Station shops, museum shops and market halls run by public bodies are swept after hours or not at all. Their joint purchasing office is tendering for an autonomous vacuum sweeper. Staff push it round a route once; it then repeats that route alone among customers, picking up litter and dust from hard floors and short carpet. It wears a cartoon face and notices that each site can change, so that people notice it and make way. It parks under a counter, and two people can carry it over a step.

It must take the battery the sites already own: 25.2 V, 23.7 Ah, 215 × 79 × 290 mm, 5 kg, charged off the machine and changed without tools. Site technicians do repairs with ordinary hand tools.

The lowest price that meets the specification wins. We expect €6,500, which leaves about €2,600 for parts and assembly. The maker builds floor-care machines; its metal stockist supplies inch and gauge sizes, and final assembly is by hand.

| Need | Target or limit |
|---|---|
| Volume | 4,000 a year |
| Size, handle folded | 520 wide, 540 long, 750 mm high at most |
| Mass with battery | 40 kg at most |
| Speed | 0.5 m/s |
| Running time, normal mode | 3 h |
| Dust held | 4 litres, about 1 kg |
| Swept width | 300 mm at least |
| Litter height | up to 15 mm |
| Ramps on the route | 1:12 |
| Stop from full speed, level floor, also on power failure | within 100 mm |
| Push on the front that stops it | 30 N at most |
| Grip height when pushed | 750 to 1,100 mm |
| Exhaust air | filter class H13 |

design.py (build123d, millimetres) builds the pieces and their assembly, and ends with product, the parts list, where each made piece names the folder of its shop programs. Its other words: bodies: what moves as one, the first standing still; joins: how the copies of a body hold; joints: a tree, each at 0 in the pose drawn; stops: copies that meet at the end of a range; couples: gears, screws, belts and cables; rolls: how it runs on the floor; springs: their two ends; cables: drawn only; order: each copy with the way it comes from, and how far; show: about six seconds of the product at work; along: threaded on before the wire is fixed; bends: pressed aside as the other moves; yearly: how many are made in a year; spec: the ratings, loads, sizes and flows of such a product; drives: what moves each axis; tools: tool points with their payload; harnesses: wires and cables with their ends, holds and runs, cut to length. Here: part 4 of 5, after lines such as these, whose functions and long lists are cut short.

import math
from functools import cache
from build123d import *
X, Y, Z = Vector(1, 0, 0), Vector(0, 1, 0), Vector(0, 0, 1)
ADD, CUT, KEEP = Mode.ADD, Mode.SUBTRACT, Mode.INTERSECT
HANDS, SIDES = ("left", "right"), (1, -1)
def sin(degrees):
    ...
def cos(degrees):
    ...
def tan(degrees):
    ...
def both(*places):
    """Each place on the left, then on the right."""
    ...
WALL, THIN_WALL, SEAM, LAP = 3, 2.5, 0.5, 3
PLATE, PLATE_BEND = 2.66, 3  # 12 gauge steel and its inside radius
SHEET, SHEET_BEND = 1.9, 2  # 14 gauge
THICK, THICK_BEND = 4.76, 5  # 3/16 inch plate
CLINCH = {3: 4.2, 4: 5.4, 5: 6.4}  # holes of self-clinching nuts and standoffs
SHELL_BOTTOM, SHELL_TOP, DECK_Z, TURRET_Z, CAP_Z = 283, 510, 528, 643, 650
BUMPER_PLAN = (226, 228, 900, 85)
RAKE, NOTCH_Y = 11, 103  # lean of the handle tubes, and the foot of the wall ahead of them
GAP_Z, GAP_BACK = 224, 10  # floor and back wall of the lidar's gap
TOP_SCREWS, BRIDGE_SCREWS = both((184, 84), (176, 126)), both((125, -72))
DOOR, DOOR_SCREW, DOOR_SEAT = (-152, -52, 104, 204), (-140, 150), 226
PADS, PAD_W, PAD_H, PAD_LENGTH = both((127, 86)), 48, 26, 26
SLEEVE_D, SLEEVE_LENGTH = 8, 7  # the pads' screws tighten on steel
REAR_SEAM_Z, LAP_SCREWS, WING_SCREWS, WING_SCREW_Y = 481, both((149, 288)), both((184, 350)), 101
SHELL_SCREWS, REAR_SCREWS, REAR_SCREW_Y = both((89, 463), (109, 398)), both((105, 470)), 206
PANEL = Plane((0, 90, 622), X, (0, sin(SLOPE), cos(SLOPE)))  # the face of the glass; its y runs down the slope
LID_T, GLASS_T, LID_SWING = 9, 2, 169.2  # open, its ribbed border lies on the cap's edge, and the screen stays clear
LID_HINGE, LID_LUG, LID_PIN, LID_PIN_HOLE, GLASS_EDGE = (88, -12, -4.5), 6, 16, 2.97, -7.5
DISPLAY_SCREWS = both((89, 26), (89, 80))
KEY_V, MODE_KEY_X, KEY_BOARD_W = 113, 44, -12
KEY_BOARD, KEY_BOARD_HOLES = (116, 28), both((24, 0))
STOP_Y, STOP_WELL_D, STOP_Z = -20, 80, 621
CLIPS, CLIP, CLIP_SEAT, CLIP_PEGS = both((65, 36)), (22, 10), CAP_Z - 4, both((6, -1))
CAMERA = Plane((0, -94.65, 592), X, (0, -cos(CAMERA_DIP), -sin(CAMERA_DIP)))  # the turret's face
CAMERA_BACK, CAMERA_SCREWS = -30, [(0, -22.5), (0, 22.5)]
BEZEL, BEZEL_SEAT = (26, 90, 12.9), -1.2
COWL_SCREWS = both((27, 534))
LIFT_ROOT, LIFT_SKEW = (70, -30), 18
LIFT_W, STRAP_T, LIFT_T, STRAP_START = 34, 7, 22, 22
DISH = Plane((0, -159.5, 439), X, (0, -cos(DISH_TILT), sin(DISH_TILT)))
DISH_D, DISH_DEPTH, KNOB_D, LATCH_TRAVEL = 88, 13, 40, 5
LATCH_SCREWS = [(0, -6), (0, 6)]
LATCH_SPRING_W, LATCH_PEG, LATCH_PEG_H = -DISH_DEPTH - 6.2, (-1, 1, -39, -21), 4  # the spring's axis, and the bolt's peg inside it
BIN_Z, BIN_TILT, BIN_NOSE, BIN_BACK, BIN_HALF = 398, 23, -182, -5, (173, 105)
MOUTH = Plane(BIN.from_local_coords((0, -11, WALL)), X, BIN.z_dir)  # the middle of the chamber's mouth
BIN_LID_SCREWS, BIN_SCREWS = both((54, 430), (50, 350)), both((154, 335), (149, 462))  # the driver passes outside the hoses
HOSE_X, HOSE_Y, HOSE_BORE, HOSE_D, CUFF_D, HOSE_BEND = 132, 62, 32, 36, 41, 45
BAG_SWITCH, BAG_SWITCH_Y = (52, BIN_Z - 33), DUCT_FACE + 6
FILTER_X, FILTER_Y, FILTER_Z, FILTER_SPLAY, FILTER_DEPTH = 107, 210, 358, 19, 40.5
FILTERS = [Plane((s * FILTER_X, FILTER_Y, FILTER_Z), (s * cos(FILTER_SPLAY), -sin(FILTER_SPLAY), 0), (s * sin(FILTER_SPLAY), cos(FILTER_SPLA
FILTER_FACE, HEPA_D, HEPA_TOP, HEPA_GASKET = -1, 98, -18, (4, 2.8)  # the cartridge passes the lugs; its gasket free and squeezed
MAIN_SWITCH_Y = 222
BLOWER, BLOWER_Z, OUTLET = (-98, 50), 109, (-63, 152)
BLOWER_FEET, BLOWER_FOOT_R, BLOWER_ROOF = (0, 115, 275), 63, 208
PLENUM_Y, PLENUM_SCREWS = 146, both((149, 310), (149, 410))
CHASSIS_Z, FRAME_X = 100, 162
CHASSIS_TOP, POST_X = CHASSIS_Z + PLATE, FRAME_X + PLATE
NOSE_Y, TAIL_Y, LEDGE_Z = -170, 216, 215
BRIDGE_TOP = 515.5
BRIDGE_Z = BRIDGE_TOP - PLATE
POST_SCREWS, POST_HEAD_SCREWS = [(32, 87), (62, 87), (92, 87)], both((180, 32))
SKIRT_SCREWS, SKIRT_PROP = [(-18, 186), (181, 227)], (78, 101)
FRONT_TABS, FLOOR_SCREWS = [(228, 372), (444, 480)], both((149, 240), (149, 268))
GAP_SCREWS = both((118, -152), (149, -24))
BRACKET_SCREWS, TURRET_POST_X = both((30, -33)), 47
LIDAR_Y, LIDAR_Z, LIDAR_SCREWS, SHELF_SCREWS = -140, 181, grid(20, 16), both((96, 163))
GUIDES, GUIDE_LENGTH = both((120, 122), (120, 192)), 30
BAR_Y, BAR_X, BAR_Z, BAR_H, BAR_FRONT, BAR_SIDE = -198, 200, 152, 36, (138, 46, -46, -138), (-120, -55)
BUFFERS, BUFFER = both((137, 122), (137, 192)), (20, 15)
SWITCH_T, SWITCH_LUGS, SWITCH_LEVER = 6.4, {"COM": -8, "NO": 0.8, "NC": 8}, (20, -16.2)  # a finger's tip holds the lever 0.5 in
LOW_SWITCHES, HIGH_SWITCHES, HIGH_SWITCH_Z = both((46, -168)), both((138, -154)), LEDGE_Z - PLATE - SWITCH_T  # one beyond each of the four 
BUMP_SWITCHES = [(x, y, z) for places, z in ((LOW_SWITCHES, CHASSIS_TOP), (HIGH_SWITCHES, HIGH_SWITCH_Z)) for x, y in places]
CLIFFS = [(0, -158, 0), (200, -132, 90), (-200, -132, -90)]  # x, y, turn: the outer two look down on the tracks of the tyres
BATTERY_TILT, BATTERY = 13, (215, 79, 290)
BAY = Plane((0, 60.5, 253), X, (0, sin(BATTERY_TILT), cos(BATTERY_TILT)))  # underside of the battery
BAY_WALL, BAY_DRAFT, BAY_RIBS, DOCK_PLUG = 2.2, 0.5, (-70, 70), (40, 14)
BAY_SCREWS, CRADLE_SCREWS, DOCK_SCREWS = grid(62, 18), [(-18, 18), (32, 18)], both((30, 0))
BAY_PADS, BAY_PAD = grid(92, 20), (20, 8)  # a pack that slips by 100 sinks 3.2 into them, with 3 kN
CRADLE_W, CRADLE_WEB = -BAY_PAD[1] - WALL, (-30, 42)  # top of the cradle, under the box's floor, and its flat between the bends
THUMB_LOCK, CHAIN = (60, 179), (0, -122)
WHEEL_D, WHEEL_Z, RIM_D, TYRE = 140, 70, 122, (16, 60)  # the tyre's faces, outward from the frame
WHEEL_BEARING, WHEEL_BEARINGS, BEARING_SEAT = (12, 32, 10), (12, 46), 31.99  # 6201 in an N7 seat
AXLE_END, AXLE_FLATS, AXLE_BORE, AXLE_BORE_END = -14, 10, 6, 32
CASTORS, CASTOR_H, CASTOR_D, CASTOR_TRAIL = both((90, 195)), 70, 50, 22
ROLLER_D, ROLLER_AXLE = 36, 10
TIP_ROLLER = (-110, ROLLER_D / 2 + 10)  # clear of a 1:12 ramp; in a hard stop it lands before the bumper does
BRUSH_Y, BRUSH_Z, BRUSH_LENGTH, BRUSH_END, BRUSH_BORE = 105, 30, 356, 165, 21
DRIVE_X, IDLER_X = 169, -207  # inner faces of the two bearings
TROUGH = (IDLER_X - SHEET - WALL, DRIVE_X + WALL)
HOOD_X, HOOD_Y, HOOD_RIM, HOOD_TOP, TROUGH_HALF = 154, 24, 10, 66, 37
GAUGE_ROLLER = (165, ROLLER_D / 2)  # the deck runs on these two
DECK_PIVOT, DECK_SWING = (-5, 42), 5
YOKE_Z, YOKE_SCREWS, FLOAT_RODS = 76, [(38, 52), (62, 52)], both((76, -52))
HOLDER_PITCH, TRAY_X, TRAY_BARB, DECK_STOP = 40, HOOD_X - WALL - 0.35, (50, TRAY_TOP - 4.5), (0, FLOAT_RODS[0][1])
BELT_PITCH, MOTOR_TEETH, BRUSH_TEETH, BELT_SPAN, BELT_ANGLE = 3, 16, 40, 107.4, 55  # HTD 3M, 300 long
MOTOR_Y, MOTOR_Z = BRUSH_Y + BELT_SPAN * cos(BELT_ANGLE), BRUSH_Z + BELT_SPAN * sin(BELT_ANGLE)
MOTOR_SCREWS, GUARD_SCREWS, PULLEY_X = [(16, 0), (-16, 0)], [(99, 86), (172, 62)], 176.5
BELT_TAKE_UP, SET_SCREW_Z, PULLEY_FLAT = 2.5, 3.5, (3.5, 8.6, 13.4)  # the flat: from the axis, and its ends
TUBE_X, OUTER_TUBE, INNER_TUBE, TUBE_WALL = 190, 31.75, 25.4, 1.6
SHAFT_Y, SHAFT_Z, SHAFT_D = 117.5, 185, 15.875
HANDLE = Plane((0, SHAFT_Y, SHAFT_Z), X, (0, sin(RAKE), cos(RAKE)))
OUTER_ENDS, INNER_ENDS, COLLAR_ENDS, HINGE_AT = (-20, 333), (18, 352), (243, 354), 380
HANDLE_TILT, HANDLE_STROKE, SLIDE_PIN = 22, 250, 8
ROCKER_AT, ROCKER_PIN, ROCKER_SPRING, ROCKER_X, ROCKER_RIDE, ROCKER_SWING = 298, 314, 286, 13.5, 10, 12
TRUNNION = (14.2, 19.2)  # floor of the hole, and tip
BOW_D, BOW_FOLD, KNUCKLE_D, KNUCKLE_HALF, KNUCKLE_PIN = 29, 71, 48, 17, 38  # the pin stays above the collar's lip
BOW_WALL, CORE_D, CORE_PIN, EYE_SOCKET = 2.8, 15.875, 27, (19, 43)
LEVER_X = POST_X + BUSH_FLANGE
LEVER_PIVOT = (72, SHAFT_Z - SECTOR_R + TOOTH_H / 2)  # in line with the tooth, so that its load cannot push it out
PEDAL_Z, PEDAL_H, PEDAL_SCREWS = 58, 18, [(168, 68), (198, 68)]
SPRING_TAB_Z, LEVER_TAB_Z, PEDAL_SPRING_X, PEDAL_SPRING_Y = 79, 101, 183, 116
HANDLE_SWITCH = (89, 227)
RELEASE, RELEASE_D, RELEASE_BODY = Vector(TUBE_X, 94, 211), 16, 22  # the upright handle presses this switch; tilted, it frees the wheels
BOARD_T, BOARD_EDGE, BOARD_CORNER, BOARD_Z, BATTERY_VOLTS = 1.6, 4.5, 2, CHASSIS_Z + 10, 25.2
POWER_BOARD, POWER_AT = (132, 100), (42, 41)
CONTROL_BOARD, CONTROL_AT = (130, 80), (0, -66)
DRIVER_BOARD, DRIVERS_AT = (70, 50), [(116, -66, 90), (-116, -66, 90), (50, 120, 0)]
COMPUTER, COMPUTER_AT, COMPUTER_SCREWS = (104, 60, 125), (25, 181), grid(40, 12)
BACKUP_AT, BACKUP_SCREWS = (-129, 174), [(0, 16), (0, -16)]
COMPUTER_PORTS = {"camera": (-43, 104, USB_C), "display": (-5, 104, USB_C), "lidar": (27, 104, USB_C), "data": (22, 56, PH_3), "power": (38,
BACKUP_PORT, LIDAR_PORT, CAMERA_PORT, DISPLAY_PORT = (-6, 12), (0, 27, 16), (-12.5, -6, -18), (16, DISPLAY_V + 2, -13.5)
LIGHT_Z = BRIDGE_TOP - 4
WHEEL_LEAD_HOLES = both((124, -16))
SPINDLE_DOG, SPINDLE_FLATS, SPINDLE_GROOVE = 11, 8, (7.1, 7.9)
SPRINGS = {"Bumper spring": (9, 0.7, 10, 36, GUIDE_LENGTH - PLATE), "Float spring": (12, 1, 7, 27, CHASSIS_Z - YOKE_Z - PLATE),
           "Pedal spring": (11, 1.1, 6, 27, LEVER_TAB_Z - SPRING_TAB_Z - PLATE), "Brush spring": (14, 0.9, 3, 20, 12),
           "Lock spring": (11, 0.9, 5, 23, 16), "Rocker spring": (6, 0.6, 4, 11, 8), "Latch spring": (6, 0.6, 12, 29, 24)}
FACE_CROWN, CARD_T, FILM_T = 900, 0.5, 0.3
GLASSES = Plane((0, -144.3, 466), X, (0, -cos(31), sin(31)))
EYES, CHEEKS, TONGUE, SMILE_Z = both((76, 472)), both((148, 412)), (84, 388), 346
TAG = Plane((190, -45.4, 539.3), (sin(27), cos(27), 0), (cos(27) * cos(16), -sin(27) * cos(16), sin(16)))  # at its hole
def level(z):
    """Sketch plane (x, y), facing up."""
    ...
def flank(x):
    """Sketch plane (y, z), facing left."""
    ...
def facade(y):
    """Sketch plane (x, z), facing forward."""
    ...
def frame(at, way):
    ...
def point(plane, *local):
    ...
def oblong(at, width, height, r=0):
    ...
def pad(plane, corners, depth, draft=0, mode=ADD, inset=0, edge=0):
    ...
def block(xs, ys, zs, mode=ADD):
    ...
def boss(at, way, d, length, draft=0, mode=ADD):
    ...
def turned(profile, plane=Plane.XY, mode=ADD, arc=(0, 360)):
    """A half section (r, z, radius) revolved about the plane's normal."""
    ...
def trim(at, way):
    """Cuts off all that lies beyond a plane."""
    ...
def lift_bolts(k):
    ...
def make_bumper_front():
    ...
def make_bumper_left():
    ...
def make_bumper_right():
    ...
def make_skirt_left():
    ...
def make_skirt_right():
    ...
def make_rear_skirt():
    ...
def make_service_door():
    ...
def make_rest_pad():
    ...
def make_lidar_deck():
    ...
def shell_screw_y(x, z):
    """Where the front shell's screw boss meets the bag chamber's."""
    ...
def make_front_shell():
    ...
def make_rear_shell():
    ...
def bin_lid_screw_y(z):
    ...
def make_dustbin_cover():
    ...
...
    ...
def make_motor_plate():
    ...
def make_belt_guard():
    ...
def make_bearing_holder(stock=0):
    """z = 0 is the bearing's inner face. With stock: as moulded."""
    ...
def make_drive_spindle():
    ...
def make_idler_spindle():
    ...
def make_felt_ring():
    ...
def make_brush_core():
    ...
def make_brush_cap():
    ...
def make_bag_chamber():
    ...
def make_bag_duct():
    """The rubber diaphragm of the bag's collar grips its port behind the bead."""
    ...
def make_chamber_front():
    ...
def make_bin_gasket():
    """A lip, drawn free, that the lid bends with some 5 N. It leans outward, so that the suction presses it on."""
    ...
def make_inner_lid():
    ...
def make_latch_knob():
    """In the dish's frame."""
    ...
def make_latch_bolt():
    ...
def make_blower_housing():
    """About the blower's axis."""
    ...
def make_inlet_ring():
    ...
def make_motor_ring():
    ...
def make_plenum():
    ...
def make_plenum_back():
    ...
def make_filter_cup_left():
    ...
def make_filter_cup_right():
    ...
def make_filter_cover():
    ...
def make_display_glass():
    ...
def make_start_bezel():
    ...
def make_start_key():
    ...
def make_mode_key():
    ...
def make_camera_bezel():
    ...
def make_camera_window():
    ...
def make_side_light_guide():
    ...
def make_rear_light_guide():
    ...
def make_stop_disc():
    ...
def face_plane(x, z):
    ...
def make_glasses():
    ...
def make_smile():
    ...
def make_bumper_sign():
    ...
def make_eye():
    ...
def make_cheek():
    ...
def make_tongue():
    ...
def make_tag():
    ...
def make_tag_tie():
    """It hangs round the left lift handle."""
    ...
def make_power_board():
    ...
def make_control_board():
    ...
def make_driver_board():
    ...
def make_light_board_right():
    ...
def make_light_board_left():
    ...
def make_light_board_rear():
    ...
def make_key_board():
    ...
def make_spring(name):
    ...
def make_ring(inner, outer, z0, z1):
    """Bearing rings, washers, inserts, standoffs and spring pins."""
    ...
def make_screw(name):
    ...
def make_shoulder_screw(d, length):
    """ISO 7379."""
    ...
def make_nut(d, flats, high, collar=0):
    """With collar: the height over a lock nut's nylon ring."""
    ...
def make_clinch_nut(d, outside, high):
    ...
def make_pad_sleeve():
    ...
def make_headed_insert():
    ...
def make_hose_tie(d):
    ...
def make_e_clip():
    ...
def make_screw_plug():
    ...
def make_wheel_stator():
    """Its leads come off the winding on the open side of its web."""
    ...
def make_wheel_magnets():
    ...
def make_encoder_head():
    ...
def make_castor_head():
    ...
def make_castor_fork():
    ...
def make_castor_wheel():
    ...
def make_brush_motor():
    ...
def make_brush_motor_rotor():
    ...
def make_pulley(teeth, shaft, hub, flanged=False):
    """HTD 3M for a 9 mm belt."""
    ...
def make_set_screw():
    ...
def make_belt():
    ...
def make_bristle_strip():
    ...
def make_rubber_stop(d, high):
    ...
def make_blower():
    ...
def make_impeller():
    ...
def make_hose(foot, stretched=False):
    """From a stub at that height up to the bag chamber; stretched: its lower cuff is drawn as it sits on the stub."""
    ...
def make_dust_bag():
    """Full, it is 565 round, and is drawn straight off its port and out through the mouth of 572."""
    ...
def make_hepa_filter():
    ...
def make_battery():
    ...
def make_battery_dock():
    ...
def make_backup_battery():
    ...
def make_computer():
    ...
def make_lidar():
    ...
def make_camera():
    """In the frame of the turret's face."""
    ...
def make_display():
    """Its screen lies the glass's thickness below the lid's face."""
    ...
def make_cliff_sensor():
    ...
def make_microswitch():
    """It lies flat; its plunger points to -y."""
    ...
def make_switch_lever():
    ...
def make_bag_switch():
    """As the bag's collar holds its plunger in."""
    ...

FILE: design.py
def make_release_switch():
    """As the handle's tube holds its plunger in."""
    r, tip = RELEASE_D / 2, (-HANDLE.to_local_coords(RELEASE).Y - OUTER_TUBE / 2 - 3) / cos(RAKE) + 3
    with BuildPart() as switch:
        turned([(0, tip), (3, tip, 2.9), (3, 2), (r + 2, 2), (r + 2, 0), (r - 0.05, 0), (r - 0.05, -PLATE - 0.05), (r + 0.4, -PLATE - 0.05), (r - 0.1, -8),
                (r - 0.1, -RELEASE_BODY), (0, -RELEASE_BODY)])
    return switch.part


def make_main_switch():
    with BuildPart() as switch:
        turned([(0, -2), (8.1, -2), (8.1, 2), (11.5, 2, 1), (11.5, 0), (10, 0), (10, -2.55), (10.5, -2.55), (9.8, -8), (9.8, -17), (0, -17)])
        for x, _ in both((3.5, 0)):
            block((x - 0.4, x + 0.4), (-2.4, 2.4), (-24, -17))
    return switch.part


def make_main_switch_rocker():
    with BuildPart() as rocker:
        boss((0, 0, -2), Z, 16, 8)
        trim((0, 0, 3.6), (0, sin(10), cos(10)))
    return rocker.part


def make_stop_body():
    with BuildPart() as body:
        turned([(0, 2), (9.15, 2), (9.15, 10), (14.5, 10, 1), (14.5, 0), (11, 0), (11, -13), (0, -13)])
    return body.part


def make_stop_head():
    with BuildPart() as head:
        turned([(0, 7), (9, 7), (9, 15), (15, 15), (16, 21), (20, 22, 1.5), (20, 30, 4), (0, 32)])
    return head.part


def make_stop_contacts():
    with BuildPart() as contacts:
        pad(level(-13), oblong((0, 0), 29, 29, 2), -6)
        for at in both((5, 0)):
            pad(level(-19), oblong(at, 9.7, 38), -28)
    return contacts.part


def make_tie_mount():
    with BuildPart() as mount:
        pad(Plane.XY, oblong((0, 0), 13, 13, 1.5), 1)
        block((-2, 2), (-4, 4), (1, 4))
        block((-3, 3), (-2, 2), (1, 2.8), CUT)
    return mount.part


def make_grommet():
    with BuildPart() as grommet:
        turned([(7.5, -2, 0.5), (12, -2, 0.8), (12, 0), (10, 0), (10, PLATE), (12, PLATE), (12, PLATE + 2, 0.8), (7.5, PLATE + 2, 0.5)])
    return grommet.part


# ================================================================ Places

def seat(at, way):
    """The place of a round part whose z points along way."""
    return frame(at, way).location


def seats(plane, places, way=1):
    return [seat(point(plane, u, v, 0), plane.z_dir * way) for u, v in places]


def paired(x, places, way=1):
    """Places (y, z) on the left and right faces at x, pointing outward or inward."""
    return [p for s in SIDES for p in seats(flank(s * x), places, s * way)]


def standing(at, z):
    return Location((*at[:2], z), (0, 0, at[2] if len(at) > 2 else 0))


WHEELS = [Plane((s * FRAME_X, 0, WHEEL_Z), Y * s, X * s) for s in SIDES]
TUBES = [HANDLE.location * Location((s * TUBE_X, 0, 0), (0, 0, 90 - 90 * s)) for s in SIDES]
KNUCKLES = [tube * Pos(0, 0, HINGE_AT) * Plane.YZ.location for tube in TUBES]
BOW_AT = HANDLE.location * Location((0, 0, HINGE_AT), (90 + BOW_FOLD, 0, 0))
LIFTS = [Location((s * LIFT_ROOT[0], LIFT_ROOT[1], 0), (0, 0, 90 - s * (90 - LIFT_SKEW))) for s in SIDES]
BRUSH_ENDS = [Plane((x, BRUSH_Y, BRUSH_Z), Y, X * s).location for x, s in zip((DRIVE_X, IDLER_X), SIDES)]
BRUSH_TURN = 45  # it rests between two rows of bristles
BRUSH_AT = Plane((BRUSH_END, BRUSH_Y, BRUSH_Z), Y, -X).location * Rot(0, 0, -BRUSH_TURN)
SPINDLES_AT = [at * Rot(0, 0, s * BRUSH_TURN) for at, s in zip(BRUSH_ENDS, SIDES)]
MOTOR_AT = Plane((TROUGH[1], MOTOR_Y, MOTOR_Z), (0, -sin(BELT_ANGLE), cos(BELT_ANGLE)), X)
BELT_AT = Plane((PULLEY_X, BRUSH_Y, BRUSH_Z), (0, cos(BELT_ANGLE), sin(BELT_ANGLE)), X).location
ROLLERS = paired(HOOD_X, [GAUGE_ROLLER]) + paired(FRAME_X, [TIP_ROLLER])
STOP_AT = Location((0, STOP_Y, STOP_Z + CARD_T))
SWITCHES = [*[Location((x, y, z)) if x > 0 else Location((x, y, z + SWITCH_T), (0, 180, 0)) for x, y, z in BUMP_SWITCHES], Plane((-POST_X, *HANDLE_SWITCH), -Z, -X).location]
LEVER_HELD, LEVER_PRESSED = [Pos(-8.7, -7.3) * Rot(0, 0, turn) * Pos(8.7, 7.3) for turn in (1, 9.5)]  # the bumper rests on its levers; the upright handle holds its switch down
LIGHTS = Location((0, 0, LIGHT_Z), (0, 180, 0))  # they hang face down
SPRING_SEATS = {
    "Bumper spring": seats(facade(NOSE_Y - PLATE), GUIDES),
    "Float spring": seats(level(CHASSIS_Z), FLOAT_RODS, -1),
    "Pedal spring": seats(level(SPRING_TAB_Z + PLATE), [(-PEDAL_SPRING_X, PEDAL_SPRING_Y)]),
    "Lock spring": [at * Pos(0, 0, WALL - KNUCKLE_HALF) for at in KNUCKLES],
    "Rocker spring": [tube * seat((18, 0, ROCKER_SPRING), X) for tube in TUBES],
    "Latch spring": [DISH.location * seat((0, -46, LATCH_SPRING_W), Y)],
}
HOSE_TIES = [*[Location(Plane((s * HOSE_X, BIN_BACK + 10, BIN_Z), Z, Y)) for s in SIDES], Location((-HOSE_X, HOSE_Y, BLOWER_ROOF + 10)),
             *[Location(Plane((OUTLET[0], PLENUM_Y - y, OUTLET[1]), Z, Y)) for y in (9, 31)]]


def on_box(side, u, w):
    """A place on the battery box's front (-1) or back (1)."""
    v = BATTERY[1] / 2 + 1.5 + BAY_WALL + (w - CRADLE_W) * tan(BAY_DRAFT)
    return "Battery box-1", Plane(point(BAY, u, side * v, w), X * -side, BAY.y_dir * side * cos(BAY_DRAFT) - BAY.z_dir * sin(BAY_DRAFT))


def port_x(name):
    return COMPUTER_AT[0] + COMPUTER_PORTS[name][0]


# Cable tie mounts: what each sticks on, and its place. The bundle runs along the place's y
TIE_MOUNTS = {
    **{f"{name} {k}": on_box(side, u, w) for name, side, u in (("top", -1, 0), ("camera", -1, port_x("camera")), ("display", -1, port_x("display")), ("rear", 1, 0))
       for k, w in enumerate((35, 125, 215), 1)},
    **{f"{name} 0": ("Cradle-1", Plane(point(BAY, port_x(name), 26, CRADLE_W - PLATE), X, -BAY.z_dir)) for name in ("lidar", "camera", "display")},
    **{f"top lid {k}": ("Display-1", Plane(point(PANEL, *at, -GLASS_T - 6), X, -PANEL.z_dir)) for k, at in enumerate(((-18, 28), (-56, 66)), 1)},
    "display lid": ("Display-1", Plane(point(PANEL, DISPLAY_PORT[0], 2, -GLASS_T - 6), X, -PANEL.z_dir)),
    **{f"cliff {k}": ("Chassis-1", Plane((s * 100, -128, CHASSIS_TOP), Y, Z)) for k, s in zip((2, 3), SIDES)},
    "brake 1": ("Post left-1", Plane((FRAME_X, 20, 204), Z, -X)),
    **{f"brake {k}": ("Chassis-1", Plane((x, -17, CHASSIS_TOP), Y, Z)) for k, x in ((2, 76), (3, -56))},
    **{f"{hand} bumper": ("Chassis-1", Plane((s * 138, NOSE_Y, BAR_Z), X, Y)) for hand, s in zip(HANDS, SIDES)},
    **{f"top {hand}": ("Bridge-1", Plane((s * 84, 14, BRIDGE_Z), (sin(35), s * cos(35), 0), -Z)) for hand, s in (("left", 1), ("right", -1))},
    "turret": ("Turret post-2", Plane((-TURRET_POST_X - SHEET, BRACKET_SCREWS[0][1], 584), Z, -X)),
    "brush 1": ("Computer-1", Plane((COMPUTER_AT[0] + COMPUTER[0] / 2, 164, 166), Z, X)),
    "handle": ("Post right-1", Plane((-FRAME_X, 24, 200), Z, X)),
}

# What each set of fasteners holds: its piece and its places
FASTENERS = {
    "posts": ("Screw M5x8", paired(POST_X, POST_SCREWS)),
    "skirts": ("Screw M5x10", paired(FRAME_X, SKIRT_SCREWS, -1)),
    "pad sleeves": ("Pad sleeve", seats(facade(TAIL_Y + PLATE), PADS, -1)),
    "rest pads": ("Screw M5x16", seats(facade(TAIL_Y + PLATE + SLEEVE_LENGTH + 1), PADS, -1)),
    "lift heads": ("Screw M5x12", seats(level(CAP_Z - LIFT_T - SHEET), lift_bolts(0), -1)),
    "lift feet": ("Screw M6x25", seats(level(BRIDGE_Z), lift_bolts(1), -1)),
    "castors": ("Screw M10x16", seats(level(CHASSIS_TOP), CASTORS)),
    "computer": ("Screw M4x8", seats(level(CHASSIS_Z), spread(COMPUTER_SCREWS, COMPUTER_AT), -1)),
    "backup": ("Screw M4x8", seats(level(CHASSIS_Z), spread(BACKUP_SCREWS, BACKUP_AT), -1)),
    "chain": ("Screw M4x8", seats(level(CHASSIS_Z), [CHAIN], -1)),
    "blower": ("Screw M4x8", seats(level(CHASSIS_TOP + WALL), BLOWER_SCREWS)),
    "shelf": ("Screw M4x8", seats(facade(NOSE_Y + SHEET), SHELF_SCREWS, -1)),
    "lidar deck": ("Screw M4x8", seats(level(LEDGE_Z + THIN_WALL), GAP_SCREWS)),
    "floor": ("Screw M4x8", seats(facade(GAP_BACK - SHEET), FLOOR_SCREWS)),
    "cradle": ("Screw M4x8", paired(FRAME_X - PLATE, CRADLE_BOLTS, -1)),
    "bay": ("Screw M4x8", seats(BAY.offset(CRADLE_W + WALL), BAY_SCREWS)),
    "plenum": ("Screw M4x8", seats(facade(PLENUM_Y + THIN_WALL), PLENUM_SCREWS, -1)),
    "rear skirt": ("Screw M4x8", seats(facade(PLENUM_Y + THIN_WALL), LAP_SCREWS, -1)),
    "rear shell": ("Screw M4x8", seats(facade(REAR_SCREW_Y + THIN_WALL), REAR_SCREWS, -1)),
    "bridge": ("Screw M4x8", seats(level(BRIDGE_TOP + THIN_WALL), BRIDGE_SCREWS)),
    "post heads": ("Screw M4x8", seats(level(BRIDGE_Z - PLATE), POST_HEAD_SCREWS, -1)),
    "yoke": ("Screw M4x8", paired(HOOD_X - WALL - 0.2, YOKE_SCREWS, -1)),
    "motor": ("Screw M4x8", seats(MOTOR_AT.offset(SHEET), MOTOR_SCREWS)),
    "bracket": ("Screw M4x10", seats(level(BRIDGE_Z), BRACKET_SCREWS, -1)),
    "top": ("Screw M4x10", seats(level(BRIDGE_TOP + THIN_WALL), TOP_SCREWS)),
    "holders": ("Screw M4x12", seats(flank(DRIVE_X), HOLDER_SCREWS, -1) + seats(flank(IDLER_X - SHEET), HOLDER_SCREWS)),
    "spring guide": ("Screw M4x12", seats(level(SPRING_TAB_Z), [(-PEDAL_SPRING_X, PEDAL_SPRING_Y)], -1)),
    "cliff sensors": ("Screw M3x8", seats(level(CHASSIS_TOP + 2), CLIFF_SCREWS)),
    "boards": ("Screw M3x6", seats(level(BOARD_Z + BOARD_T), MIDDLE_POSTS)),
    "wheel drivers": ("Screw M3x6", seats(level(BOARD_Z + BOARD_T), SIDE_POSTS)),
    "lights": ("Screw M3x6", seats(level(LIGHT_Z - BOARD_T), LIGHT_POSTS, -1)),
    "lidar": ("Screw M3x6", seats(level(LIDAR_Z - SHEET), spread(LIDAR_SCREWS, (0, LIDAR_Y)), -1)),
    "camera": ("Screw M3x6", seats(CAMERA.offset(CAMERA_BACK - SHEET), CAMERA_SCREWS, -1)),
    "guard": ("Screw M3x6", seats(flank(TROUGH[1] + SHEET + 2), GUARD_SCREWS)),
    "dock": ("Screw M3x8", seats(BAY.offset(CRADLE_W + WALL), DOCK_SCREWS)),
    "left hub": ("Screw M3x8", seats(WHEELS[0].offset(TYRE[0]), HUB_BOLTS, -1)),
    "right hub": ("Screw M3x8", seats(WHEELS[1].offset(TYRE[0]), HUB_BOLTS, -1)),
    "pulleys": ("Set screw", [MOTOR_AT.location * seat((6, 0, PULLEY_X - TROUGH[1] + SET_SCREW_Z), X), SPINDLES_AT[0] * seat((7.5, 0, PULLEY_X - DRIVE_X + SET_SCREW_Z), X)]),
    "rocker pivots": ("Rocker pivot", [tube * seat((ROCKER_X, s * TRUNNION[0], ROCKER_AT), Y * s) for tube in TUBES for s in SIDES]),
    "bumper switches": ("Cap screw M2x10", seats(level(CHASSIS_TOP + SWITCH_T), LOW_SWITCH_SCREWS) + seats(level(HIGH_SWITCH_Z), HIGH_SWITCH_SCREWS, -1)),
    "handle switch": ("Cap screw M2x10", seats(flank(-POST_X - SWITCH_T), spread(SWITCH_HOLES, (*HANDLE_SWITCH, 90)), -1)),
    "chamber": ("Tapping screw 3.9x13", seats(facade(GAP_BACK + PLATE), BIN_SCREWS, -1)),
    "wings": ("Tapping screw 3.9x13", seats(facade(WING_SCREW_Y - PLATE), WING_SCREWS)),
    "turret front": ("Tapping screw 3.9x13", seats(facade(camera_knee().Y + SHEET), COWL_SCREWS, -1)),
    "door": ("Tapping screw 3.9x13", seats(facade(DOOR_SEAT), [DOOR_SCREW], -1)),
    "bar": ("Tapping screw 3.9x13", seats(facade(BAR_Y + THICK), [(x, BAR_Z) for x in BAR_FRONT], -1) + paired(BAR_X - THICK, [(y, BAR_Z) for y in BAR_SIDE], -1)),
    "front shell": ("Tapping screw 3.9x13", [seat((x, shell_screw_y(x, z) - THIN_WALL, z), -Y) for x, z in SHELL_SCREWS]),
    "inner lid": ("Tapping screw 3.9x13", [seat((x, bin_lid_screw_y(z) + THIN_WALL, z), Y) for x, z in BIN_LID_SCREWS]),
    "pedal": ("Tapping screw 3.9x16", seats(flank(-LEVER_X), PEDAL_SCREWS)),
    "latch": ("Tapping screw 2.9x9.5", seats(DISH.offset(-DISH_DEPTH - 2 * WALL - 0.2), LATCH_SCREWS, -1)),
    "key board": ("Tapping screw 2.9x9.5", seats(PANEL.offset(KEY_BOARD_W - BOARD_T), spread(KEY_BOARD_HOLES, (0, KEY_V)), -1)),
    "display": ("Tapping screw 2.9x9.5", seats(PANEL.offset(KEY_BOARD_W - BOARD_T), DISPLAY_SCREWS, -1)),
    "bumper guides": ("Shoulder screw 6x30", seats(facade(NOSE_Y - GUIDE_LENGTH), GUIDES, -1)),
    "float rods": ("Shoulder screw 6x30", seats(level(CHASSIS_Z), FLOAT_RODS, -1)),
    "pedal stop": ("Shoulder screw 6x10", seats(flank(-POST_X), [PEDAL_STOP], -1)),
    "deck pivots": ("Shoulder screw 6x10", paired(FRAME_X - PLATE, [DECK_PIVOT], -1)),
    "gauge axles": ("Shoulder screw 6x10", ROLLERS[:2]),
    "tip axles": ("Shoulder screw 6x10", ROLLERS[2:]),
    "lock pivots": ("Shoulder screw 10x10", seats(flank(-POST_X), [LEVER_PIVOT, TILT_STOP], -1)),
    "thumb lock": ("Shoulder screw 6x16", seats(level(BRIDGE_TOP), [THUMB_LOCK])),
    "float nuts": ("Lock nut M5", seats(level(CHASSIS_TOP), FLOAT_RODS)),
    "deck nuts": ("Lock nut M5", paired(FRAME_X, [DECK_PIVOT])),
    "pedal stop nut": ("Lock nut M5", seats(flank(-FRAME_X), [PEDAL_STOP])),
    "tip nuts": ("Lock nut M5", paired(FRAME_X - PLATE, [TIP_ROLLER], -1)),
    "lock nuts": ("Lock nut M8", seats(flank(-FRAME_X), [LEVER_PIVOT, TILT_STOP])),
    "weld nut": ("Weld nut", seats(level(BRIDGE_Z), [THUMB_LOCK], -1)),
    "holder nuts": ("Nut M4", seats(flank(DRIVE_X + 8.5), HOLDER_SCREWS) + seats(flank(IDLER_X - 8.5), HOLDER_SCREWS, -1)),
    "spring guide nut": ("Nut M4", seats(level(SPRING_TAB_Z + PLATE), [(-PEDAL_SPRING_X, PEDAL_SPRING_Y)])),
    "skirt inserts": ("Insert M5", paired(POST_X, SKIRT_SCREWS, -1)),
    "bumper inserts": ("Insert M5", seats(facade(NOSE_Y - GUIDE_LENGTH), GUIDES, -1)),
    "cap inserts": ("Insert M5", seats(level(CAP_Z - LIFT_T + WALL), lift_bolts(0), -1)),
    "axle inserts": ("Headed insert M5", ROLLERS[:2]),
    "cliff nuts": ("Clinch nut M3", seats(level(CHASSIS_Z), CLIFF_SCREWS, -1)),
    "guard nuts": ("Clinch nut M3", seats(flank(TROUGH[1]), GUARD_SCREWS, -1)),
    "flange nuts": ("Clinch nut M5", paired(FRAME_X - PLATE, POST_SCREWS, -1) + seats(facade(TAIL_Y), PADS)),
    "chassis nuts": ("Clinch nut M4", seats(level(CHASSIS_Z), BLOWER_SCREWS, -1) + seats(level(CHASSIS_TOP), [CHAIN, DECK_STOP])
                     + seats(facade(NOSE_Y - PLATE), SHELF_SCREWS) + seats(facade(NOSE_Y), BUFFERS, -1) + seats(level(LEDGE_Z - PLATE), GAP_SCREWS[:2], -1)),
    **{f"{hand} post nuts": ("Clinch nut M4", seats(flank(s * POST_X), CRADLE_BOLTS, s) + seats(level(BRIDGE_Z - PLATE), TOP_SCREWS[k::2], -1)
                             + seats(facade(GAP_BACK + PLATE), FLOOR_SCREWS[k::2], -1) + seats(facade(PLENUM_Y - PLATE), (PLENUM_SCREWS + LAP_SCREWS)[k::2])
                             + seats(level(LEDGE_Z - PLATE), [GAP_SCREWS[2 + k]], -1)) for k, (hand, s) in enumerate(zip(HANDS, SIDES))},
    "bridge nuts": ("Clinch nut M4", seats(level(BRIDGE_Z), BRIDGE_SCREWS, -1) + seats(level(BRIDGE_TOP), POST_HEAD_SCREWS) + seats(facade(REAR_SCREW_Y - PLATE), REAR_SCREWS)),
    "cradle nuts": ("Clinch nut M4", seats(BAY.offset(CRADLE_W - PLATE), BAY_SCREWS, -1)),
    "yoke nuts": ("Clinch nut M4", paired(HOOD_X + PLATE, YOKE_SCREWS)),
    "bracket nuts": ("Clinch nut M4", seats(level(BRIDGE_TOP + 2 * SHEET), BRACKET_SCREWS)),
    "board posts": ("Standoff M3x10", seats(level(CHASSIS_Z), BOARD_POSTS)),
    "light posts": ("Standoff M3x4", seats(level(BRIDGE_TOP), LIGHT_POSTS, -1)),
}


def fastened(name, part=None):
    """All copies of a fastener."""
    part = part or make_screw(name)
    return [at * part for piece, places in FASTENERS.values() if piece == name for at in places]


def each(part, places, shift=Location()):
    return [at * shift * part for at in places]


def sprung(name):
    return each(make_spring(name), SPRING_SEATS[name])


if __name__ == "__main__":
    assembly = Compound(children=[
        Location() * make_chassis(),  # Chassis-1
        Location() * make_post_left(),  # Post left-1
        Location() * make_post_right(),  # Post right-1
        Location() * make_bridge(),  # Bridge-1
        Location() * make_turret_bracket(),  # Turret bracket-1
        *each(make_turret_post(), [standing((0, BRACKET_SCREWS[0][1], turn), 0) for turn in (0, 180)]),  # Turret post
        Location() * make_shell_floor(),  # Shell floor-1
        Location() * make_lidar_shelf(),  # Lidar shelf-1
        Location(BAY) * make_cradle(),  # Cradle-1
        Location(BAY) * make_battery_box(),  # Battery box-1
        Location(BAY) * make_battery_dock(),  # Battery dock-1
        *each(make_ring(0, BAY_PAD[0], -BAY_PAD[1], 0), seats(BAY, BAY_PADS)),  # Battery pad
        Location(BAY) * make_battery(),  # Battery-1
        Location((*THUMB_LOCK, BRIDGE_TOP)) * make_thumb_lock(),  # Thumb lock-1
        Location((*THUMB_LOCK, BRIDGE_TOP + 15.2)) * make_ring(6.4, 11, 0, 0.8),  # Wave washer-1

        *each(make_wheel_axle(), map(Location, WHEELS)),  # Wheel axle
        *each(make_wheel_spacer(), map(Location, WHEELS)),  # Wheel spacer
        *each(make_nut(12, 18, 10.8), map(Location, WHEELS), Pos(0, 0, -PLATE - 10.8)),  # Axle nut
        *each(make_wheel_stator(), map(Location, WHEELS)),  # Wheel stator
        *each(make_wheel_magnets(), map(Location, WHEELS)),  # Wheel rotor
        *each(make_encoder_head(), map(Location, WHEELS)),  # Encoder head
        *each(make_ring(33, 40, 0, 2), map(Location, WHEELS), Pos(0, 0, WHEEL_BEARINGS[0] + WHEEL_BEARING[2])),  # Encoder ring
        *each(make_ring(12, 18.4, 0, 10), [Location(w.offset(z)) for w in WHEELS for z in WHEEL_BEARINGS]),  # Wheel bearing inner
        *each(make_ring(18.6, 32, 0, 10), [Location(w.offset(z)) for w in WHEELS for z in WHEEL_BEARINGS]),  # Wheel bearing outer
        *each(make_wheel_hub(), map(Location, WHEELS)),  # Wheel hub
        *each(make_hub_cover(), map(Location, WHEELS)),  # Hub cover
        *each(make_tyre(), map(Location, WHEELS)),  # Tyre
        *each(make_castor_post(), [standing(at, CASTOR_H) for at in CASTORS]),  # Castor post
        *each(make_castor_head(), [standing(at, CASTOR_H) for at in CASTORS]),  # Castor head
        *each(make_castor_fork(), [standing(at, CASTOR_H) for at in CASTORS]),  # Castor fork
        *each(make_castor_wheel(), [seat((x, y + CASTOR_TRAIL, CASTOR_D / 2), X) for x, y in CASTORS]),  # Castor wheel
        *each(make_roller(), ROLLERS, Pos(0, 0, ROLLER_AXLE / 2)),  # Roller

        Location() * make_brush_housing(),  # Brush housing-1
        Location() * make_hood_apron(),  # Hood apron-1
        Location() * make_hopper_tray(),  # Hopper tray-1
        Location() * make_deck_yoke(),  # Deck yoke-1
        Location(flank(TROUGH[1])) * make_motor_plate(),  # Motor plate-1
        Location(flank(TROUGH[1] + SHEET)) * make_belt_guard(),  # Belt guard-1
        Location(MOTOR_AT) * make_brush_motor(),  # Brush motor-1
        Location(MOTOR_AT) * make_brush_motor_rotor(),  # Brush motor rotor-1
        Location(MOTOR_AT.offset(PULLEY_X - TROUGH[1])) * make_pulley(MOTOR_TEETH, 5, 12, flanged=True),  # Motor pulley-1
        SPINDLES_AT[0] * Pos(0, 0, PULLEY_X - DRIVE_X) * make_pulley(BRUSH_TEETH, 8, 16),  # Brush pulley-1
        BELT_AT * make_belt(),  # Belt-1
        SPINDLES_AT[0] * make_drive_spindle(),  # Drive spindle-1
        SPINDLES_AT[1] * make_idler_spindle(),  # Idler spindle-1
        BRUSH_ENDS[1] * Pos(0, 0, SPINDLE_GROOVE[0] + 0.05) * make_e_clip(),  # E-clip-1
        BRUSH_ENDS[1] * Pos(0, 0, -14) * make_spring("Brush spring"),  # Brush spring-1
        *each(make_bearing_holder(), BRUSH_ENDS),  # Bearing holder
        *each(make_felt_ring(), BRUSH_ENDS, Pos(0, 0, -1.5)),  # Felt ring
        *each(make_ring(8, 12.5, 0, 7), BRUSH_ENDS),  # Brush bearing inner
        *each(make_ring(12.7, 22, 0, 7), BRUSH_ENDS),  # Brush bearing outer
        BRUSH_AT * make_brush_core(),  # Brush core-1
        *each(make_brush_cap(), [BRUSH_AT * Rot(180, 0, 0), BRUSH_AT * Pos(0, 0, BRUSH_LENGTH)]),  # Brush cap
        *each(make_bristle_strip(), [BRUSH_AT * Rot(0, 0, 90 * k) for k in range(4)]),  # Bristle strip
        *each(make_pivot_bush(), paired(HOOD_X + PLATE, [DECK_PIVOT])),  # Pivot bush
        *each(make_ring(6, 16, 0, 2), seats(level(CHASSIS_Z - GUIDE_LENGTH), FLOAT_RODS)),  # Rubber washer
        Location((*DECK_STOP, CHASSIS_Z)) * make_rubber_stop(15, 17),  # Rubber stop-1

        Location() * make_bumper_front(),  # Bumper front-1
        Location() * make_bumper_left(),  # Bumper left-1
        Location() * make_bumper_right(),  # Bumper right-1
        Location() * make_bumper_bar(),  # Bumper bar-1
        *each(make_rubber_stop(*BUFFER), seats(facade(NOSE_Y - PLATE), BUFFERS, -1)),  # Bumper buffer
        Location() * make_skirt_left(),  # Skirt left-1
        Location() * make_skirt_right(),  # Skirt right-1
        Location() * make_rear_skirt(),  # Rear skirt-1
        Location() * make_service_door(),  # Service door-1
        Location() * make_lidar_deck(),  # Lidar deck-1
        *each(make_rest_pad(), [Location(Plane((x, TAIL_Y + PLATE + WALL, z), X, Y)) for x, z in PADS]),  # Rest pad

        Location() * make_front_shell(),  # Front shell-1
        Location() * make_rear_shell(),  # Rear shell-1
        Location() * make_dustbin_cover(),  # Dustbin cover-1
        Location() * make_inner_lid(),  # Inner lid-1
        Location(DISH) * make_latch_knob(),  # Latch knob-1
        Location(DISH) * make_latch_bolt(),  # Latch bolt-1
        Location() * make_bag_chamber(),  # Bag chamber-1
        Location() * make_chamber_front(),  # Chamber front-1
        Location() * make_bag_duct(),  # Bag duct-1
        Location(MOUTH) * make_bin_gasket(),  # Bin gasket-1
        Location() * make_dust_bag(),  # Dust bag-1
        Location((HOSE_X, 0, 0)) * make_hose(HOOD_TOP + 4, stretched=True),  # Suction hose-1
        Location((-HOSE_X, 0, 0)) * make_hose(BLOWER_ROOF + 1),  # Blower hose-1
        seat((OUTLET[0], PLENUM_Y - 1, OUTLET[1]), -Y) * make_ring(28, HOSE_D, 0, 38),  # Exhaust hose-1
        *each(make_hose_tie(HOSE_D), HOSE_TIES),  # Hose tie
        standing((HOSE_X, HOSE_Y, 180), HOOD_TOP + 12) * make_hose_tie(CUFF_D),  # Cuff tie-1
        Location((*BLOWER, 0)) * make_blower_housing(),  # Blower housing-1
        Location((*BLOWER, BLOWER_Z)) * make_blower(),  # Blower-1
        Location((*BLOWER, BLOWER_Z)) * make_impeller(),  # Impeller-1
        Location((*BLOWER, BLOWER_Z)) * make_inlet_ring(),  # Inlet ring-1
        Location((*BLOWER, BLOWER_Z)) * make_motor_ring(),  # Motor ring-1
        Location() * make_plenum(),  # Plenum-1
        Location() * make_plenum_back(),  # Plenum back-1

        Location(FILTERS[0]) * make_filter_cup_left(),  # Filter cup left-1
        Location(FILTERS[1]) * make_filter_cup_right(),  # Filter cup right-1
        *each(make_hepa_filter(), map(Location, FILTERS)),  # HEPA filter
        *each(make_ring(HEPA_D - 10, HEPA_D - 1, -HEPA_GASKET[0], 0), map(Location, FILTERS), Pos(0, 0, THIN_WALL - FILTER_DEPTH + HEPA_GASKET[1])),  # HEPA gasket
        *each(make_filter_cover(), map(Location, FILTERS)),  # Filter cover

        Location() * make_top_cover(),  # Top cover-1
        Location() * make_turret_front(),  # Turret front-1
        Location() * make_turret_cap(),  # Turret cap-1
        *each(make_lift_strap(), LIFTS),  # Lift strap
        *each(make_lift_grip(), LIFTS),  # Lift grip
        *each(make_ring(6, 7, -10, 0), seats(level(DECK_Z), lift_bolts(1), -1)),  # Insert M6
        *each(make_bow_clip(), [standing(at, CLIP_SEAT) for at in CLIPS]),  # Bow clip
        *each(make_screw_plug(), seats(level(DECK_Z), TOP_SCREWS + BRIDGE_SCREWS)),  # Top plug
        *each(make_screw_plug(), seats(facade(REAR_SCREW_Y + 16), REAR_SCREWS, -1)),  # Shell plug
        *each(make_screw_plug(), seats(facade(TAIL_Y + PLATE + WALL + PAD_LENGTH), PADS, -1)),  # Pad plug
        *each(make_side_light_guide(), [Location((0, 0, SHELL_TOP - 1.5), (0, turn, 0)) for turn in (0, 180)]),  # Side light guide
        *each(make_rear_light_guide(), [Location((0, 0, SHELL_TOP - 1.5), (0, turn, 0)) for turn in (0, 180)]),  # Rear light guide
        Location(CAMERA) * make_camera(),  # Camera-1
        Location(CAMERA.offset(BEZEL_SEAT)) * make_camera_bezel(),  # Camera bezel-1
        Location(CAMERA.offset(BEZEL_SEAT)) * make_camera_window(),  # Camera window-1
        Location((0, STOP_Y, STOP_Z)) * make_stop_disc(),  # Stop disc-1
        STOP_AT * make_stop_body(),  # Stop button body-1
        STOP_AT * make_stop_head(),  # Stop button head-1
        STOP_AT * make_stop_contacts(),  # Stop button contacts-1
        STOP_AT * make_ring(22, 29, -CARD_T - WALL - 6, -CARD_T - WALL),  # Stop button nut-1
        Location(PANEL) * make_display_lid(),  # Display lid-1
        Location(PANEL) * make_display_glass(),  # Display glass-1
        Location(PANEL) * make_display(),  # Display-1
        Location(PANEL) * Pos(0, KEY_V) * make_start_bezel(),  # Start bezel-1
        Location(PANEL) * Pos(0, KEY_V) * make_start_key(),  # Start key-1
        *each(make_mode_key(), [Location(PANEL) * Pos(*at) for at in both((MODE_KEY_X, KEY_V))]),  # Mode key
        *each(make_ring(0, 3, -LID_PIN / 2, LID_PIN / 2), [seat(point(PANEL, *at), X) for at in both(LID_HINGE)]),  # Lid pin

        Location(HANDLE) * make_handle_shaft(),  # Handle shaft-1
        *each(make_shaft_bush(), paired(POST_X, [(SHAFT_Y, SHAFT_Z)])),  # Shaft bush
        seat((LEVER_X + 0.6, SHAFT_Y, SHAFT_Z), X) * make_shaft_spacer(),  # Shaft spacer-1
        Location(flank(-LEVER_X - THICK)) * Pos(SHAFT_Y, SHAFT_Z) * make_lock_sector(),  # Lock sector-1
        Location(flank(-LEVER_X - THICK)) * make_pedal_lever(),  # Pedal lever-1
        *each(make_pedal_bush(), seats(flank(-LEVER_X), [LEVER_PIVOT]) + seats(flank(-LEVER_X - THICK), [LEVER_PIVOT], -1)),  # Pedal bush
        Location() * make_pedal(),  # Pedal-1
        *each(make_outer_tube(), TUBES),  # Outer tube
        *each(make_tube_foot(), TUBES),  # Tube foot
        *each(make_ring(3, 5, -15, 15), TUBES, Rot(90, 0, 0)),  # Foot pin
        *each(make_guide_bush(), TUBES),  # Guide bush
        *each(make_collar(), TUBES),  # Collar
        *each(make_rocker(), TUBES),  # Rocker
        *each(make_ring(0, 5, 0, 12), TUBES, seat((10.4, 0, ROCKER_PIN), X)),  # Rocker pin
        *each(make_inner_tube(), TUBES),  # Inner tube
        *each(make_slide_bush(), TUBES, Pos(0, 0, INNER_ENDS[0])),  # Slide bush
        *each(make_ring(2.4, 4, -13.5, 13.5), TUBES, seat((0, 0, INNER_ENDS[0] + SLIDE_PIN), X)),  # Slide pin
        *each(make_knuckle_outer(), KNUCKLES),  # Knuckle outer
        *each(make_knuckle_inner(), KNUCKLES, Rot(0, 180, 0)),  # Knuckle inner
        *each(make_ring(2.4, 4, -13, 13), KNUCKLES, Pos(0, -KNUCKLE_PIN)),  # Knuckle pin
        *each(make_bow_eye(), [KNUCKLES[0], KNUCKLES[1] * Rot(0, 180, 0)], Rot(0, 0, BOW_FOLD)),  # Bow eye
        *each(make_lock_pin(), KNUCKLES, Rot(0, 0, 30)),  # Lock pin
        *each(make_lock_button(), KNUCKLES),  # Lock button
        *each(make_bow_half(), [BOW_AT, BOW_AT * Rot(0, 180, 0)]),  # Bow half
        BOW_AT * make_bow_core(),  # Bow core-1
        *each(make_ring(2.4, 4, -11, 11), [BOW_AT * seat((x, y, 0), X) for x, y in both((TUBE_X, CORE_PIN))]),  # Core pin

        standing(POWER_AT, BOARD_Z) * make_power_board(),  # Power board-1
        standing(CONTROL_AT, BOARD_Z) * make_control_board(),  # Control board-1
        *each(make_driver_board(), [standing(at, BOARD_Z) for at in DRIVERS_AT]),  # Driver board
        LIGHTS * make_light_board_left(),  # Light board left-1
        LIGHTS * make_light_board_right(),  # Light board right-1
        LIGHTS * make_light_board_rear(),  # Light board rear-1
        Location(PANEL) * Pos(0, KEY_V, KEY_BOARD_W - BOARD_T) * make_key_board(),  # Key board-1
        standing(COMPUTER_AT, CHASSIS_TOP) * make_computer(),  # Computer-1
        standing(BACKUP_AT, CHASSIS_TOP) * make_backup_battery(),  # Secondary battery-1
        Location((0, LIDAR_Y, LIDAR_Z)) * make_lidar(),  # Lidar-1
        *each(make_cliff_sensor(), [standing(at, CHASSIS_TOP) for at in CLIFFS]),  # Cliff sensor
        *each(make_microswitch(), SWITCHES),  # Microswitch
        *each(make_switch_lever(), [*[at * LEVER_HELD for at in SWITCHES[:4]], SWITCHES[4] * LEVER_PRESSED]),  # Switch lever
        seat((BAG_SWITCH[0], BAG_SWITCH_Y, BAG_SWITCH[1]), -Y) * make_bag_switch(),  # Bag switch-1
        seat(RELEASE, Y) * make_release_switch(),  # Release switch-1
        Location(Plane((0, MAIN_SWITCH_Y, FILTER_Z), X, Y)) * make_main_switch(),  # Main switch-1
        Location(Plane((0, MAIN_SWITCH_Y, FILTER_Z), X, Y)) * make_main_switch_rocker(),  # Main switch rocker-1
        *each(make_grommet(), seats(level(CHASSIS_Z), WHEEL_LEAD_HOLES)),  # Grommet
        *[Location(at) * make_tie_mount() for _, at in TIE_MOUNTS.values()],  # Tie mount

        Location(GLASSES) * make_glasses(),  # Glasses-1
        Location(face_plane(0, SMILE_Z)) * make_smile(),  # Smile-1
        Location(face_plane(*TONGUE)) * make_tongue(),  # Tongue-1
        *each(make_eye(), [Location(face_plane(*at)) for at in EYES]),  # Eye
        *each(make_cheek(), [Location(face_plane(*at)) for at in CHEEKS]),  # Cheek
        Location(facade(-BUMPER_PLAN[0])) * make_bumper_sign(),  # Bumper sign-1
        Location(TAG) * make_tag(),  # Tag-1
        LIFTS[0] * make_tag_tie(),  # Tag tie-1

        *sprung("Bumper spring"),  # Bumper spring
        *sprung("Float spring"),  # Float spring
        *sprung("Pedal spring"),  # Pedal spring
        *sprung("Lock spring"),  # Lock spring
        *sprung("Rocker spring"),  # Rocker spring
        *sprung("Latch spring"),  # Latch spring
        *fastened("Cap screw M2x10"),  # Cap screw M2x10
        *fastened("Screw M3x6"),  # Screw M3x6
        *fastened("Screw M3x8"),  # Screw M3x8
        *fastened("Screw M4x8"),  # Screw M4x8
        *fastened("Screw M4x10"),  # Screw M4x10
        *fastened("Screw M4x12"),  # Screw M4x12
        *fastened("Screw M5x8"),  # Screw M5x8
        *fastened("Screw M5x10"),  # Screw M5x10
        *fastened("Screw M5x12"),  # Screw M5x12
        *fastened("Screw M5x16"),  # Screw M5x16
        *fastened("Screw M6x25"),  # Screw M6x25
        *fastened("Screw M10x16"),  # Screw M10x16
        *fastened("Tapping screw 2.9x9.5"),  # Tapping screw 2.9x9.5
        *fastened("Tapping screw 3.9x13"),  # Tapping screw 3.9x13
        *fastened("Tapping screw 3.9x16"),  # Tapping screw 3.9x16
        *fastened("Shoulder screw 6x10", make_shoulder_screw(6, 10)),  # Shoulder screw 6x10
        *fastened("Shoulder screw 6x16", make_shoulder_screw(6, 16)),  # Shoulder screw 6x16
        *fastened("Shoulder screw 6x30", make_shoulder_screw(6, GUIDE_LENGTH)),  # Shoulder screw 6x30
        *fastened("Shoulder screw 10x10", make_shoulder_screw(10, 10)),  # Shoulder screw 10x10
        *fastened("Set screw", make_set_screw()),  # Set screw
        *fastened("Rocker pivot", make_ring(1.8, 3, 0, 8)),  # Rocker pivot
        *fastened("Nut M4", make_nut(4, 7, 3.2)),  # Nut M4
        *fastened("Lock nut M5", make_nut(5, 8, 4.7, 6.2)),  # Lock nut M5
        *fastened("Lock nut M8", make_nut(8, 13, 6.8, 9.2)),  # Lock nut M8
        *fastened("Weld nut", make_nut(5, 10, 4)),  # Weld nut
        *fastened("Pad sleeve", make_pad_sleeve()),  # Pad sleeve
        *fastened("Insert M5", make_ring(5, 6, -8, 0)),  # Insert M5
        *fastened("Headed insert M5", make_headed_insert()),  # Headed insert M5
        *fastened("Clinch nut M3", make_clinch_nut(3, 6.3, 1.5)),  # Clinch nut M3
        *fastened("Clinch nut M4", make_clinch_nut(4, 7.9, 2)),  # Clinch nut M4
        *fastened("Clinch nut M5", make_clinch_nut(5, 8.7, 2)),  # Clinch nut M5
        *fastened("Standoff M3x10", make_ring(3, CLINCH[3], 0, 10)),  # Standoff M3x10
        *fastened("Standoff M3x4", make_ring(3, CLINCH[3], 0, 4)),  # Standoff M3x4
    ])


# ================================================================ Product

WHITE, DARK, BLACK, BLUE, PINK = "#eceef2 plastic", "#34363c plastic", "#16171a plastic", "#1f78e0 plastic", "#f2747c plastic"
UP, DOWN, LEFT, RIGHT, REAR, FRONT = Z, -Z, X, -X, Y, -Y


def made(material, finish, *names, **more):
    return {name: {"folder": name.lower().replace(" ", "_"), "material": material, "finish": finish, **more} for name in names}


def bought(what, material, finish, grams, **more):
    return {"bought": what, "material": material, "finish": finish, "grams": grams, **more}


def threads(d, places, z0, z1, male=False):
    pitch = {3: 0.5, 4: 0.7, 5: 0.8, 8: 1.25, 10: 1.5, 12: 1.75, 22: 1.5}[d]
    return [{"male": male, "d": d, "pitch": pitch, "from": [x, y, z0], "to": [x, y, z1]} for x, y in places]


def set_screw_thread(x0, x1):
    return [{"male": False, "d": 3, "pitch": 0.5, "from": [x0, 0, SET_SCREW_Z], "to": [x1, 0, SET_SCREW_Z]}]


def copies(*pieces, count=2):
    return [f"{piece}-{k + 1}" for piece in pieces for k in range(count)]


def nth(k, *pieces):
    return [f"{piece}-{k}" for piece in pieces]


def fasteners(*sets):
    """The copies in these sets of fasteners."""
    count, names = {}, []
    for key, (piece, places) in FASTENERS.items():
        if key in sets:
            names += [f"{piece}-{count.get(piece, 0) + k + 1}" for k in range(len(places))]
        count[piece] = count.get(piece, 0) + len(places)
    return names


def mounts(on):
    return [f"Tie mount-{k}" for k, (piece, _) in enumerate(TIE_MOUNTS.values(), 1) if piece == on]


def put(names, way, travel=60):
    return {"put": [names] if isinstance(names, str) else names, "from": list(Vector(way)), "travel": travel}


def drive_in(*sets, travel=20):
    """Steps that put these fasteners in along their axes."""
    steps = {}
    for key in sets:
        for name, at in zip(fasteners(key), FASTENERS[key][1]):
            steps.setdefault((key, *(round(v, 5) for v in Plane(at).z_dir)), []).append(name)
    return [put(names, way, travel) for (_, *way), names in steps.items()]


def group(name, steps, way, travel):
    return [{"group": name, "steps": steps}, put("@" + name, way, travel)]


def first(name):
    return {"put": [name]}


def joined(names, other, how):
    return [[name, other, how] for name in names]


def joint(name, kind, on, at, axis, **more):
    return {"name": name, "type": kind, "on": on, "moves": name, "at": list(Vector(at)), "axis": list(Vector(axis)), **more}


def spring_ends(name, fixed, moving):
    """fixed, moving: the bodies at its two ends; {} stands for left and right."""
    return [{"copy": f"{name}-{k + 1}", "from": [fixed.format(HANDS[k % 2]), list(at.position)],
             "to": [moving.format(HANDS[k % 2]), list((at * Pos(0, 0, SPRINGS[name][4])).position)]} for k, at in enumerate(SPRING_SEATS[name])]


def wheel_steps(k, out):
    inner, outer = (nth(2 * k - n, "Wheel bearing inner", "Wheel bearing outer") for n in (1, 0))
    return [
        {"group": f"stator {k}", "steps": [first(f"Wheel axle-{k}"), put(f"Wheel stator-{k}", -out), put(f"Encoder head-{k}", -out)]},
        {"group": f"hub cover {k}", "steps": [first(f"Hub cover-{k}"), put(inner, out), put(f"Encoder ring-{k}", out)]},
        *group(f"wheel {k}", [first(f"Wheel hub-{k}"), put(f"Tyre-{k}", out), put(outer, -out), put(f"Wheel rotor-{k}", -out), put(f"@stator {k}", -out),
                              put(f"@hub cover {k}", -out), *drive_in(f"{HANDS[k - 1]} hub"), put(f"Wheel spacer-{k}", -out)], out, 60),
        put(f"Axle nut-{k}", -out, 20)]


def knuckle_steps(k, out):
    down = -HANDLE.z_dir
    return [*group(f"lock pin {k}", [first(f"Lock pin-{k}"), put(f"Lock button-{k}", out)], out, 50),
            put(f"Lock spring-{k}", -out, 30), put(f"Knuckle outer-{k}", out, 40), put(f"Knuckle inner-{k}", -out, 30),
            put(f"Inner tube-{k}", down), put(f"Knuckle pin-{k}", out, 40), put(f"Collar-{k}", down, 340), put(f"Guide bush-{k}", down, 330),
            put(f"Slide bush-{k}", down), put(f"Slide pin-{k}", out, 40)]


HUB_MOTOR = "frameless outrunner hub motor kit 108 x 20, 24 V 40 W, 150 rpm, 2.5 N m, 2.1 A, 1.2 N m/A, 2.4 ohm, Hall sensors"
ENCODER = "magnetic ring encoder 40 mm, 1024 pulses, 5 V"
CASTOR = "ball-race swivel castor with 50 mm rubber wheel and M10 stem, 70 high, 40 kg"
BRUSH_MOTOR = "brushless DC motor 42 mm, 24 V 52 W, 4000 rpm, 0.125 N m, 2.8 A, Hall sensors"
VACUUM_MOTOR = "brushless bypass vacuum motor 24 V 200 W with built-in driver, 14 kPa, 20 L/s"
HEPA = "round HEPA H13 cartridge 98 x 17, pleated paper in an ABS frame, with a 4 mm foam gasket"
STOP_BUTTON = "emergency stop button 22 mm, low 40 mm head, twist release, 2 NC"
MICROSWITCH = "subminiature microswitch with long leaf lever, 20 x 10, 5 A, tab 2.8"
MAIN_SWITCH = "round rocker switch 20 mm, green, 6 A, tab 4.8"
ORIGIN = [(0, 0)]
LIGHT_BOARDS = ["Light board left", "Light board right", "Light board rear"]

PIECES = {
    **made("structural steel S355", "black paint", "Chassis", "Post left", "Post right", "Bridge", "Turret post", "Cradle"),
    **made("structural steel S355", "zinc steel", "Deck yoke", "Lock sector", "Pedal lever", "Handle shaft"),
    **made("steel DC01", "zinc steel", "Motor plate"),
    **made("mild steel S235", "zinc steel", "Bow core"),
    **made("aluminium 5052-H32", "black paint", "Turret bracket", "Lidar shelf", "Shell floor"),
    **made("aluminium 5052-H32", "aluminium", "Bumper bar"),
    **made("PC-ABS", WHITE, "Front shell", "Rear shell", "Dustbin cover", "Latch knob"),
    **made("ABS", WHITE, "Filter cup left", "Filter cup right", "Filter cover"),
    **made("PC-ABS", DARK, "Bumper front", "Bumper left", "Bumper right", "Skirt left", "Skirt right", "Rear skirt", "Service door", "Top cover", "Turret front", "Turret cap", "Display lid"),
    **made("PC-ABS", BLACK, "Lidar deck"),
    **made("PC-ABS V0", BLACK, "Battery box"),
    **made("ABS", "grey plastic", "Bag chamber", "Chamber front", "Bag duct", "Inner lid", "Plenum", "Plenum back"),
    **made("PP", BLACK, "Blower housing", "Belt guard"),
    **made("PP", BLUE, "Hopper tray"),
    **made("TPU", DARK, "Top plug", "Pad plug", folder="screw_plug"),
    **made("TPU", WHITE, "Shell plug", folder="screw_plug"),
    **made("PA6-GF30", DARK, "Brush housing", "Brush cap", "Bearing holder", "Lift strap", "Lift grip", "Collar", "Knuckle outer", "Knuckle inner", "Bow half", "Bow eye"),
    **made("PA6-GF30", BLUE, "Pedal"),
    **made("acetal (POM)", BLUE, "Rocker", "Lock button", "Thumb lock"),
    **made("acetal (POM)", DARK, "Roller"),
    **made("TPU", BLUE, "Bow clip"),
    **made("acetal (POM)", "white plastic", "Latch bolt", "Pivot bush", "Pedal bush", "Shaft bush", "Guide bush", "Slide bush"),
    **made("ABS", "chrome", "Start bezel", "Camera bezel"),
    **made("silicone", BLUE, "Start key"),
    **made("silicone", DARK, "Mode key"),
    **made("rubber NR", "#2e2f33 rubber", "Tyre", "Rest pad"),
    **made("rubber EPDM", "black rubber", "Inlet ring", "Motor ring", "Hood apron", "Bin gasket"),
    **made("felt", "grey felt", "Felt ring"),
    **made("acrylic", "#08090b plastic", "Display glass"),
    **made("acrylic", "clear", "Camera window"),
    **made("acrylic", "#4f96ff plastic", "Side light guide", "Rear light guide"),
    **made("PET", "#e6cf12 plastic", "Stop disc", "Tag"),
    **made("PET", BLACK, "Glasses", "Smile", "Eye"),
    **made("PET", PINK, "Cheek", "Tongue"),
    **made("PET", WHITE, "Bumper sign"),
    **made("aluminium 6061-T6", "#34363c paint", "Wheel hub"),
    **made("aluminium 6063-T6", "#34363c anodised aluminium", "Outer tube", "Inner tube"),
    **made("aluminium 6063-T6", "aluminium", "Brush core", "Shaft spacer"),
    **made("aluminium 6061-T6", "aluminium", "Hub cover", "Wheel spacer"),
    **made("steel C45", "blackened steel", "Wheel axle", threads=threads(12, ORIGIN, AXLE_END, -1, True)),
    **made("free-cutting steel 11SMnPb30", "blackened steel", "Drive spindle", "Idler spindle", "Lock pin", "Tube foot", "Castor post"),
    **made("spring steel", "spring steel", *SPRINGS),
    **made("FR4", "green", "Power board", "Control board", "Driver board", *LIGHT_BOARDS, "Key board"),
    "Wheel stator": bought(HUB_MOTOR, "steel", "copper", 820),
    "Wheel rotor": bought(HUB_MOTOR, "steel", "steel", 230),
    "Encoder head": bought(ENCODER, "pbt", BLACK, 3),
    "Encoder ring": bought(ENCODER, "ferrite", "dark grey", 3),
    "Castor head": bought(CASTOR, "zinc steel", "zinc steel", 37, threads=threads(10, ORIGIN, 0, 15, True)),
    "Castor fork": bought(CASTOR, "zinc steel", "blackened steel", 57),
    "Castor wheel": bought(CASTOR, "rubber", "black rubber", 32),
    "Brush motor": bought(BRUSH_MOTOR, "steel", "black paint", 340, threads=threads(4, MOTOR_SCREWS, 0, -7.5)),
    "Brush motor rotor": bought(BRUSH_MOTOR, "steel", "steel", 130),
    "Motor pulley": bought("timing pulley HTD 3M, 16 teeth, 9 mm belt, bore 5, two flanges", "aluminium 6061", "aluminium", 7, threads=set_screw_thread(2.5, 6)),
    "Brush pulley": bought("timing pulley HTD 3M, 40 teeth, 9 mm belt, bore 8, no flanges", "aluminium 6061", "aluminium", 37, threads=set_screw_thread(4, 8)),
    "Belt": bought("timing belt round-tooth 3 mm, 9 wide, endless, 300 long, 100 teeth", "rubber", "black rubber", 5.9, flexible=True),
    "Bristle strip": bought("nylon strip brush, 0.2 mm bristles, 4.4 mm back, 19 high, 350 long", "pa6", BLACK, 26),
    "Rubber washer": bought("rubber washer 6 x 16 x 2", "rubber", "black rubber", 0.5),
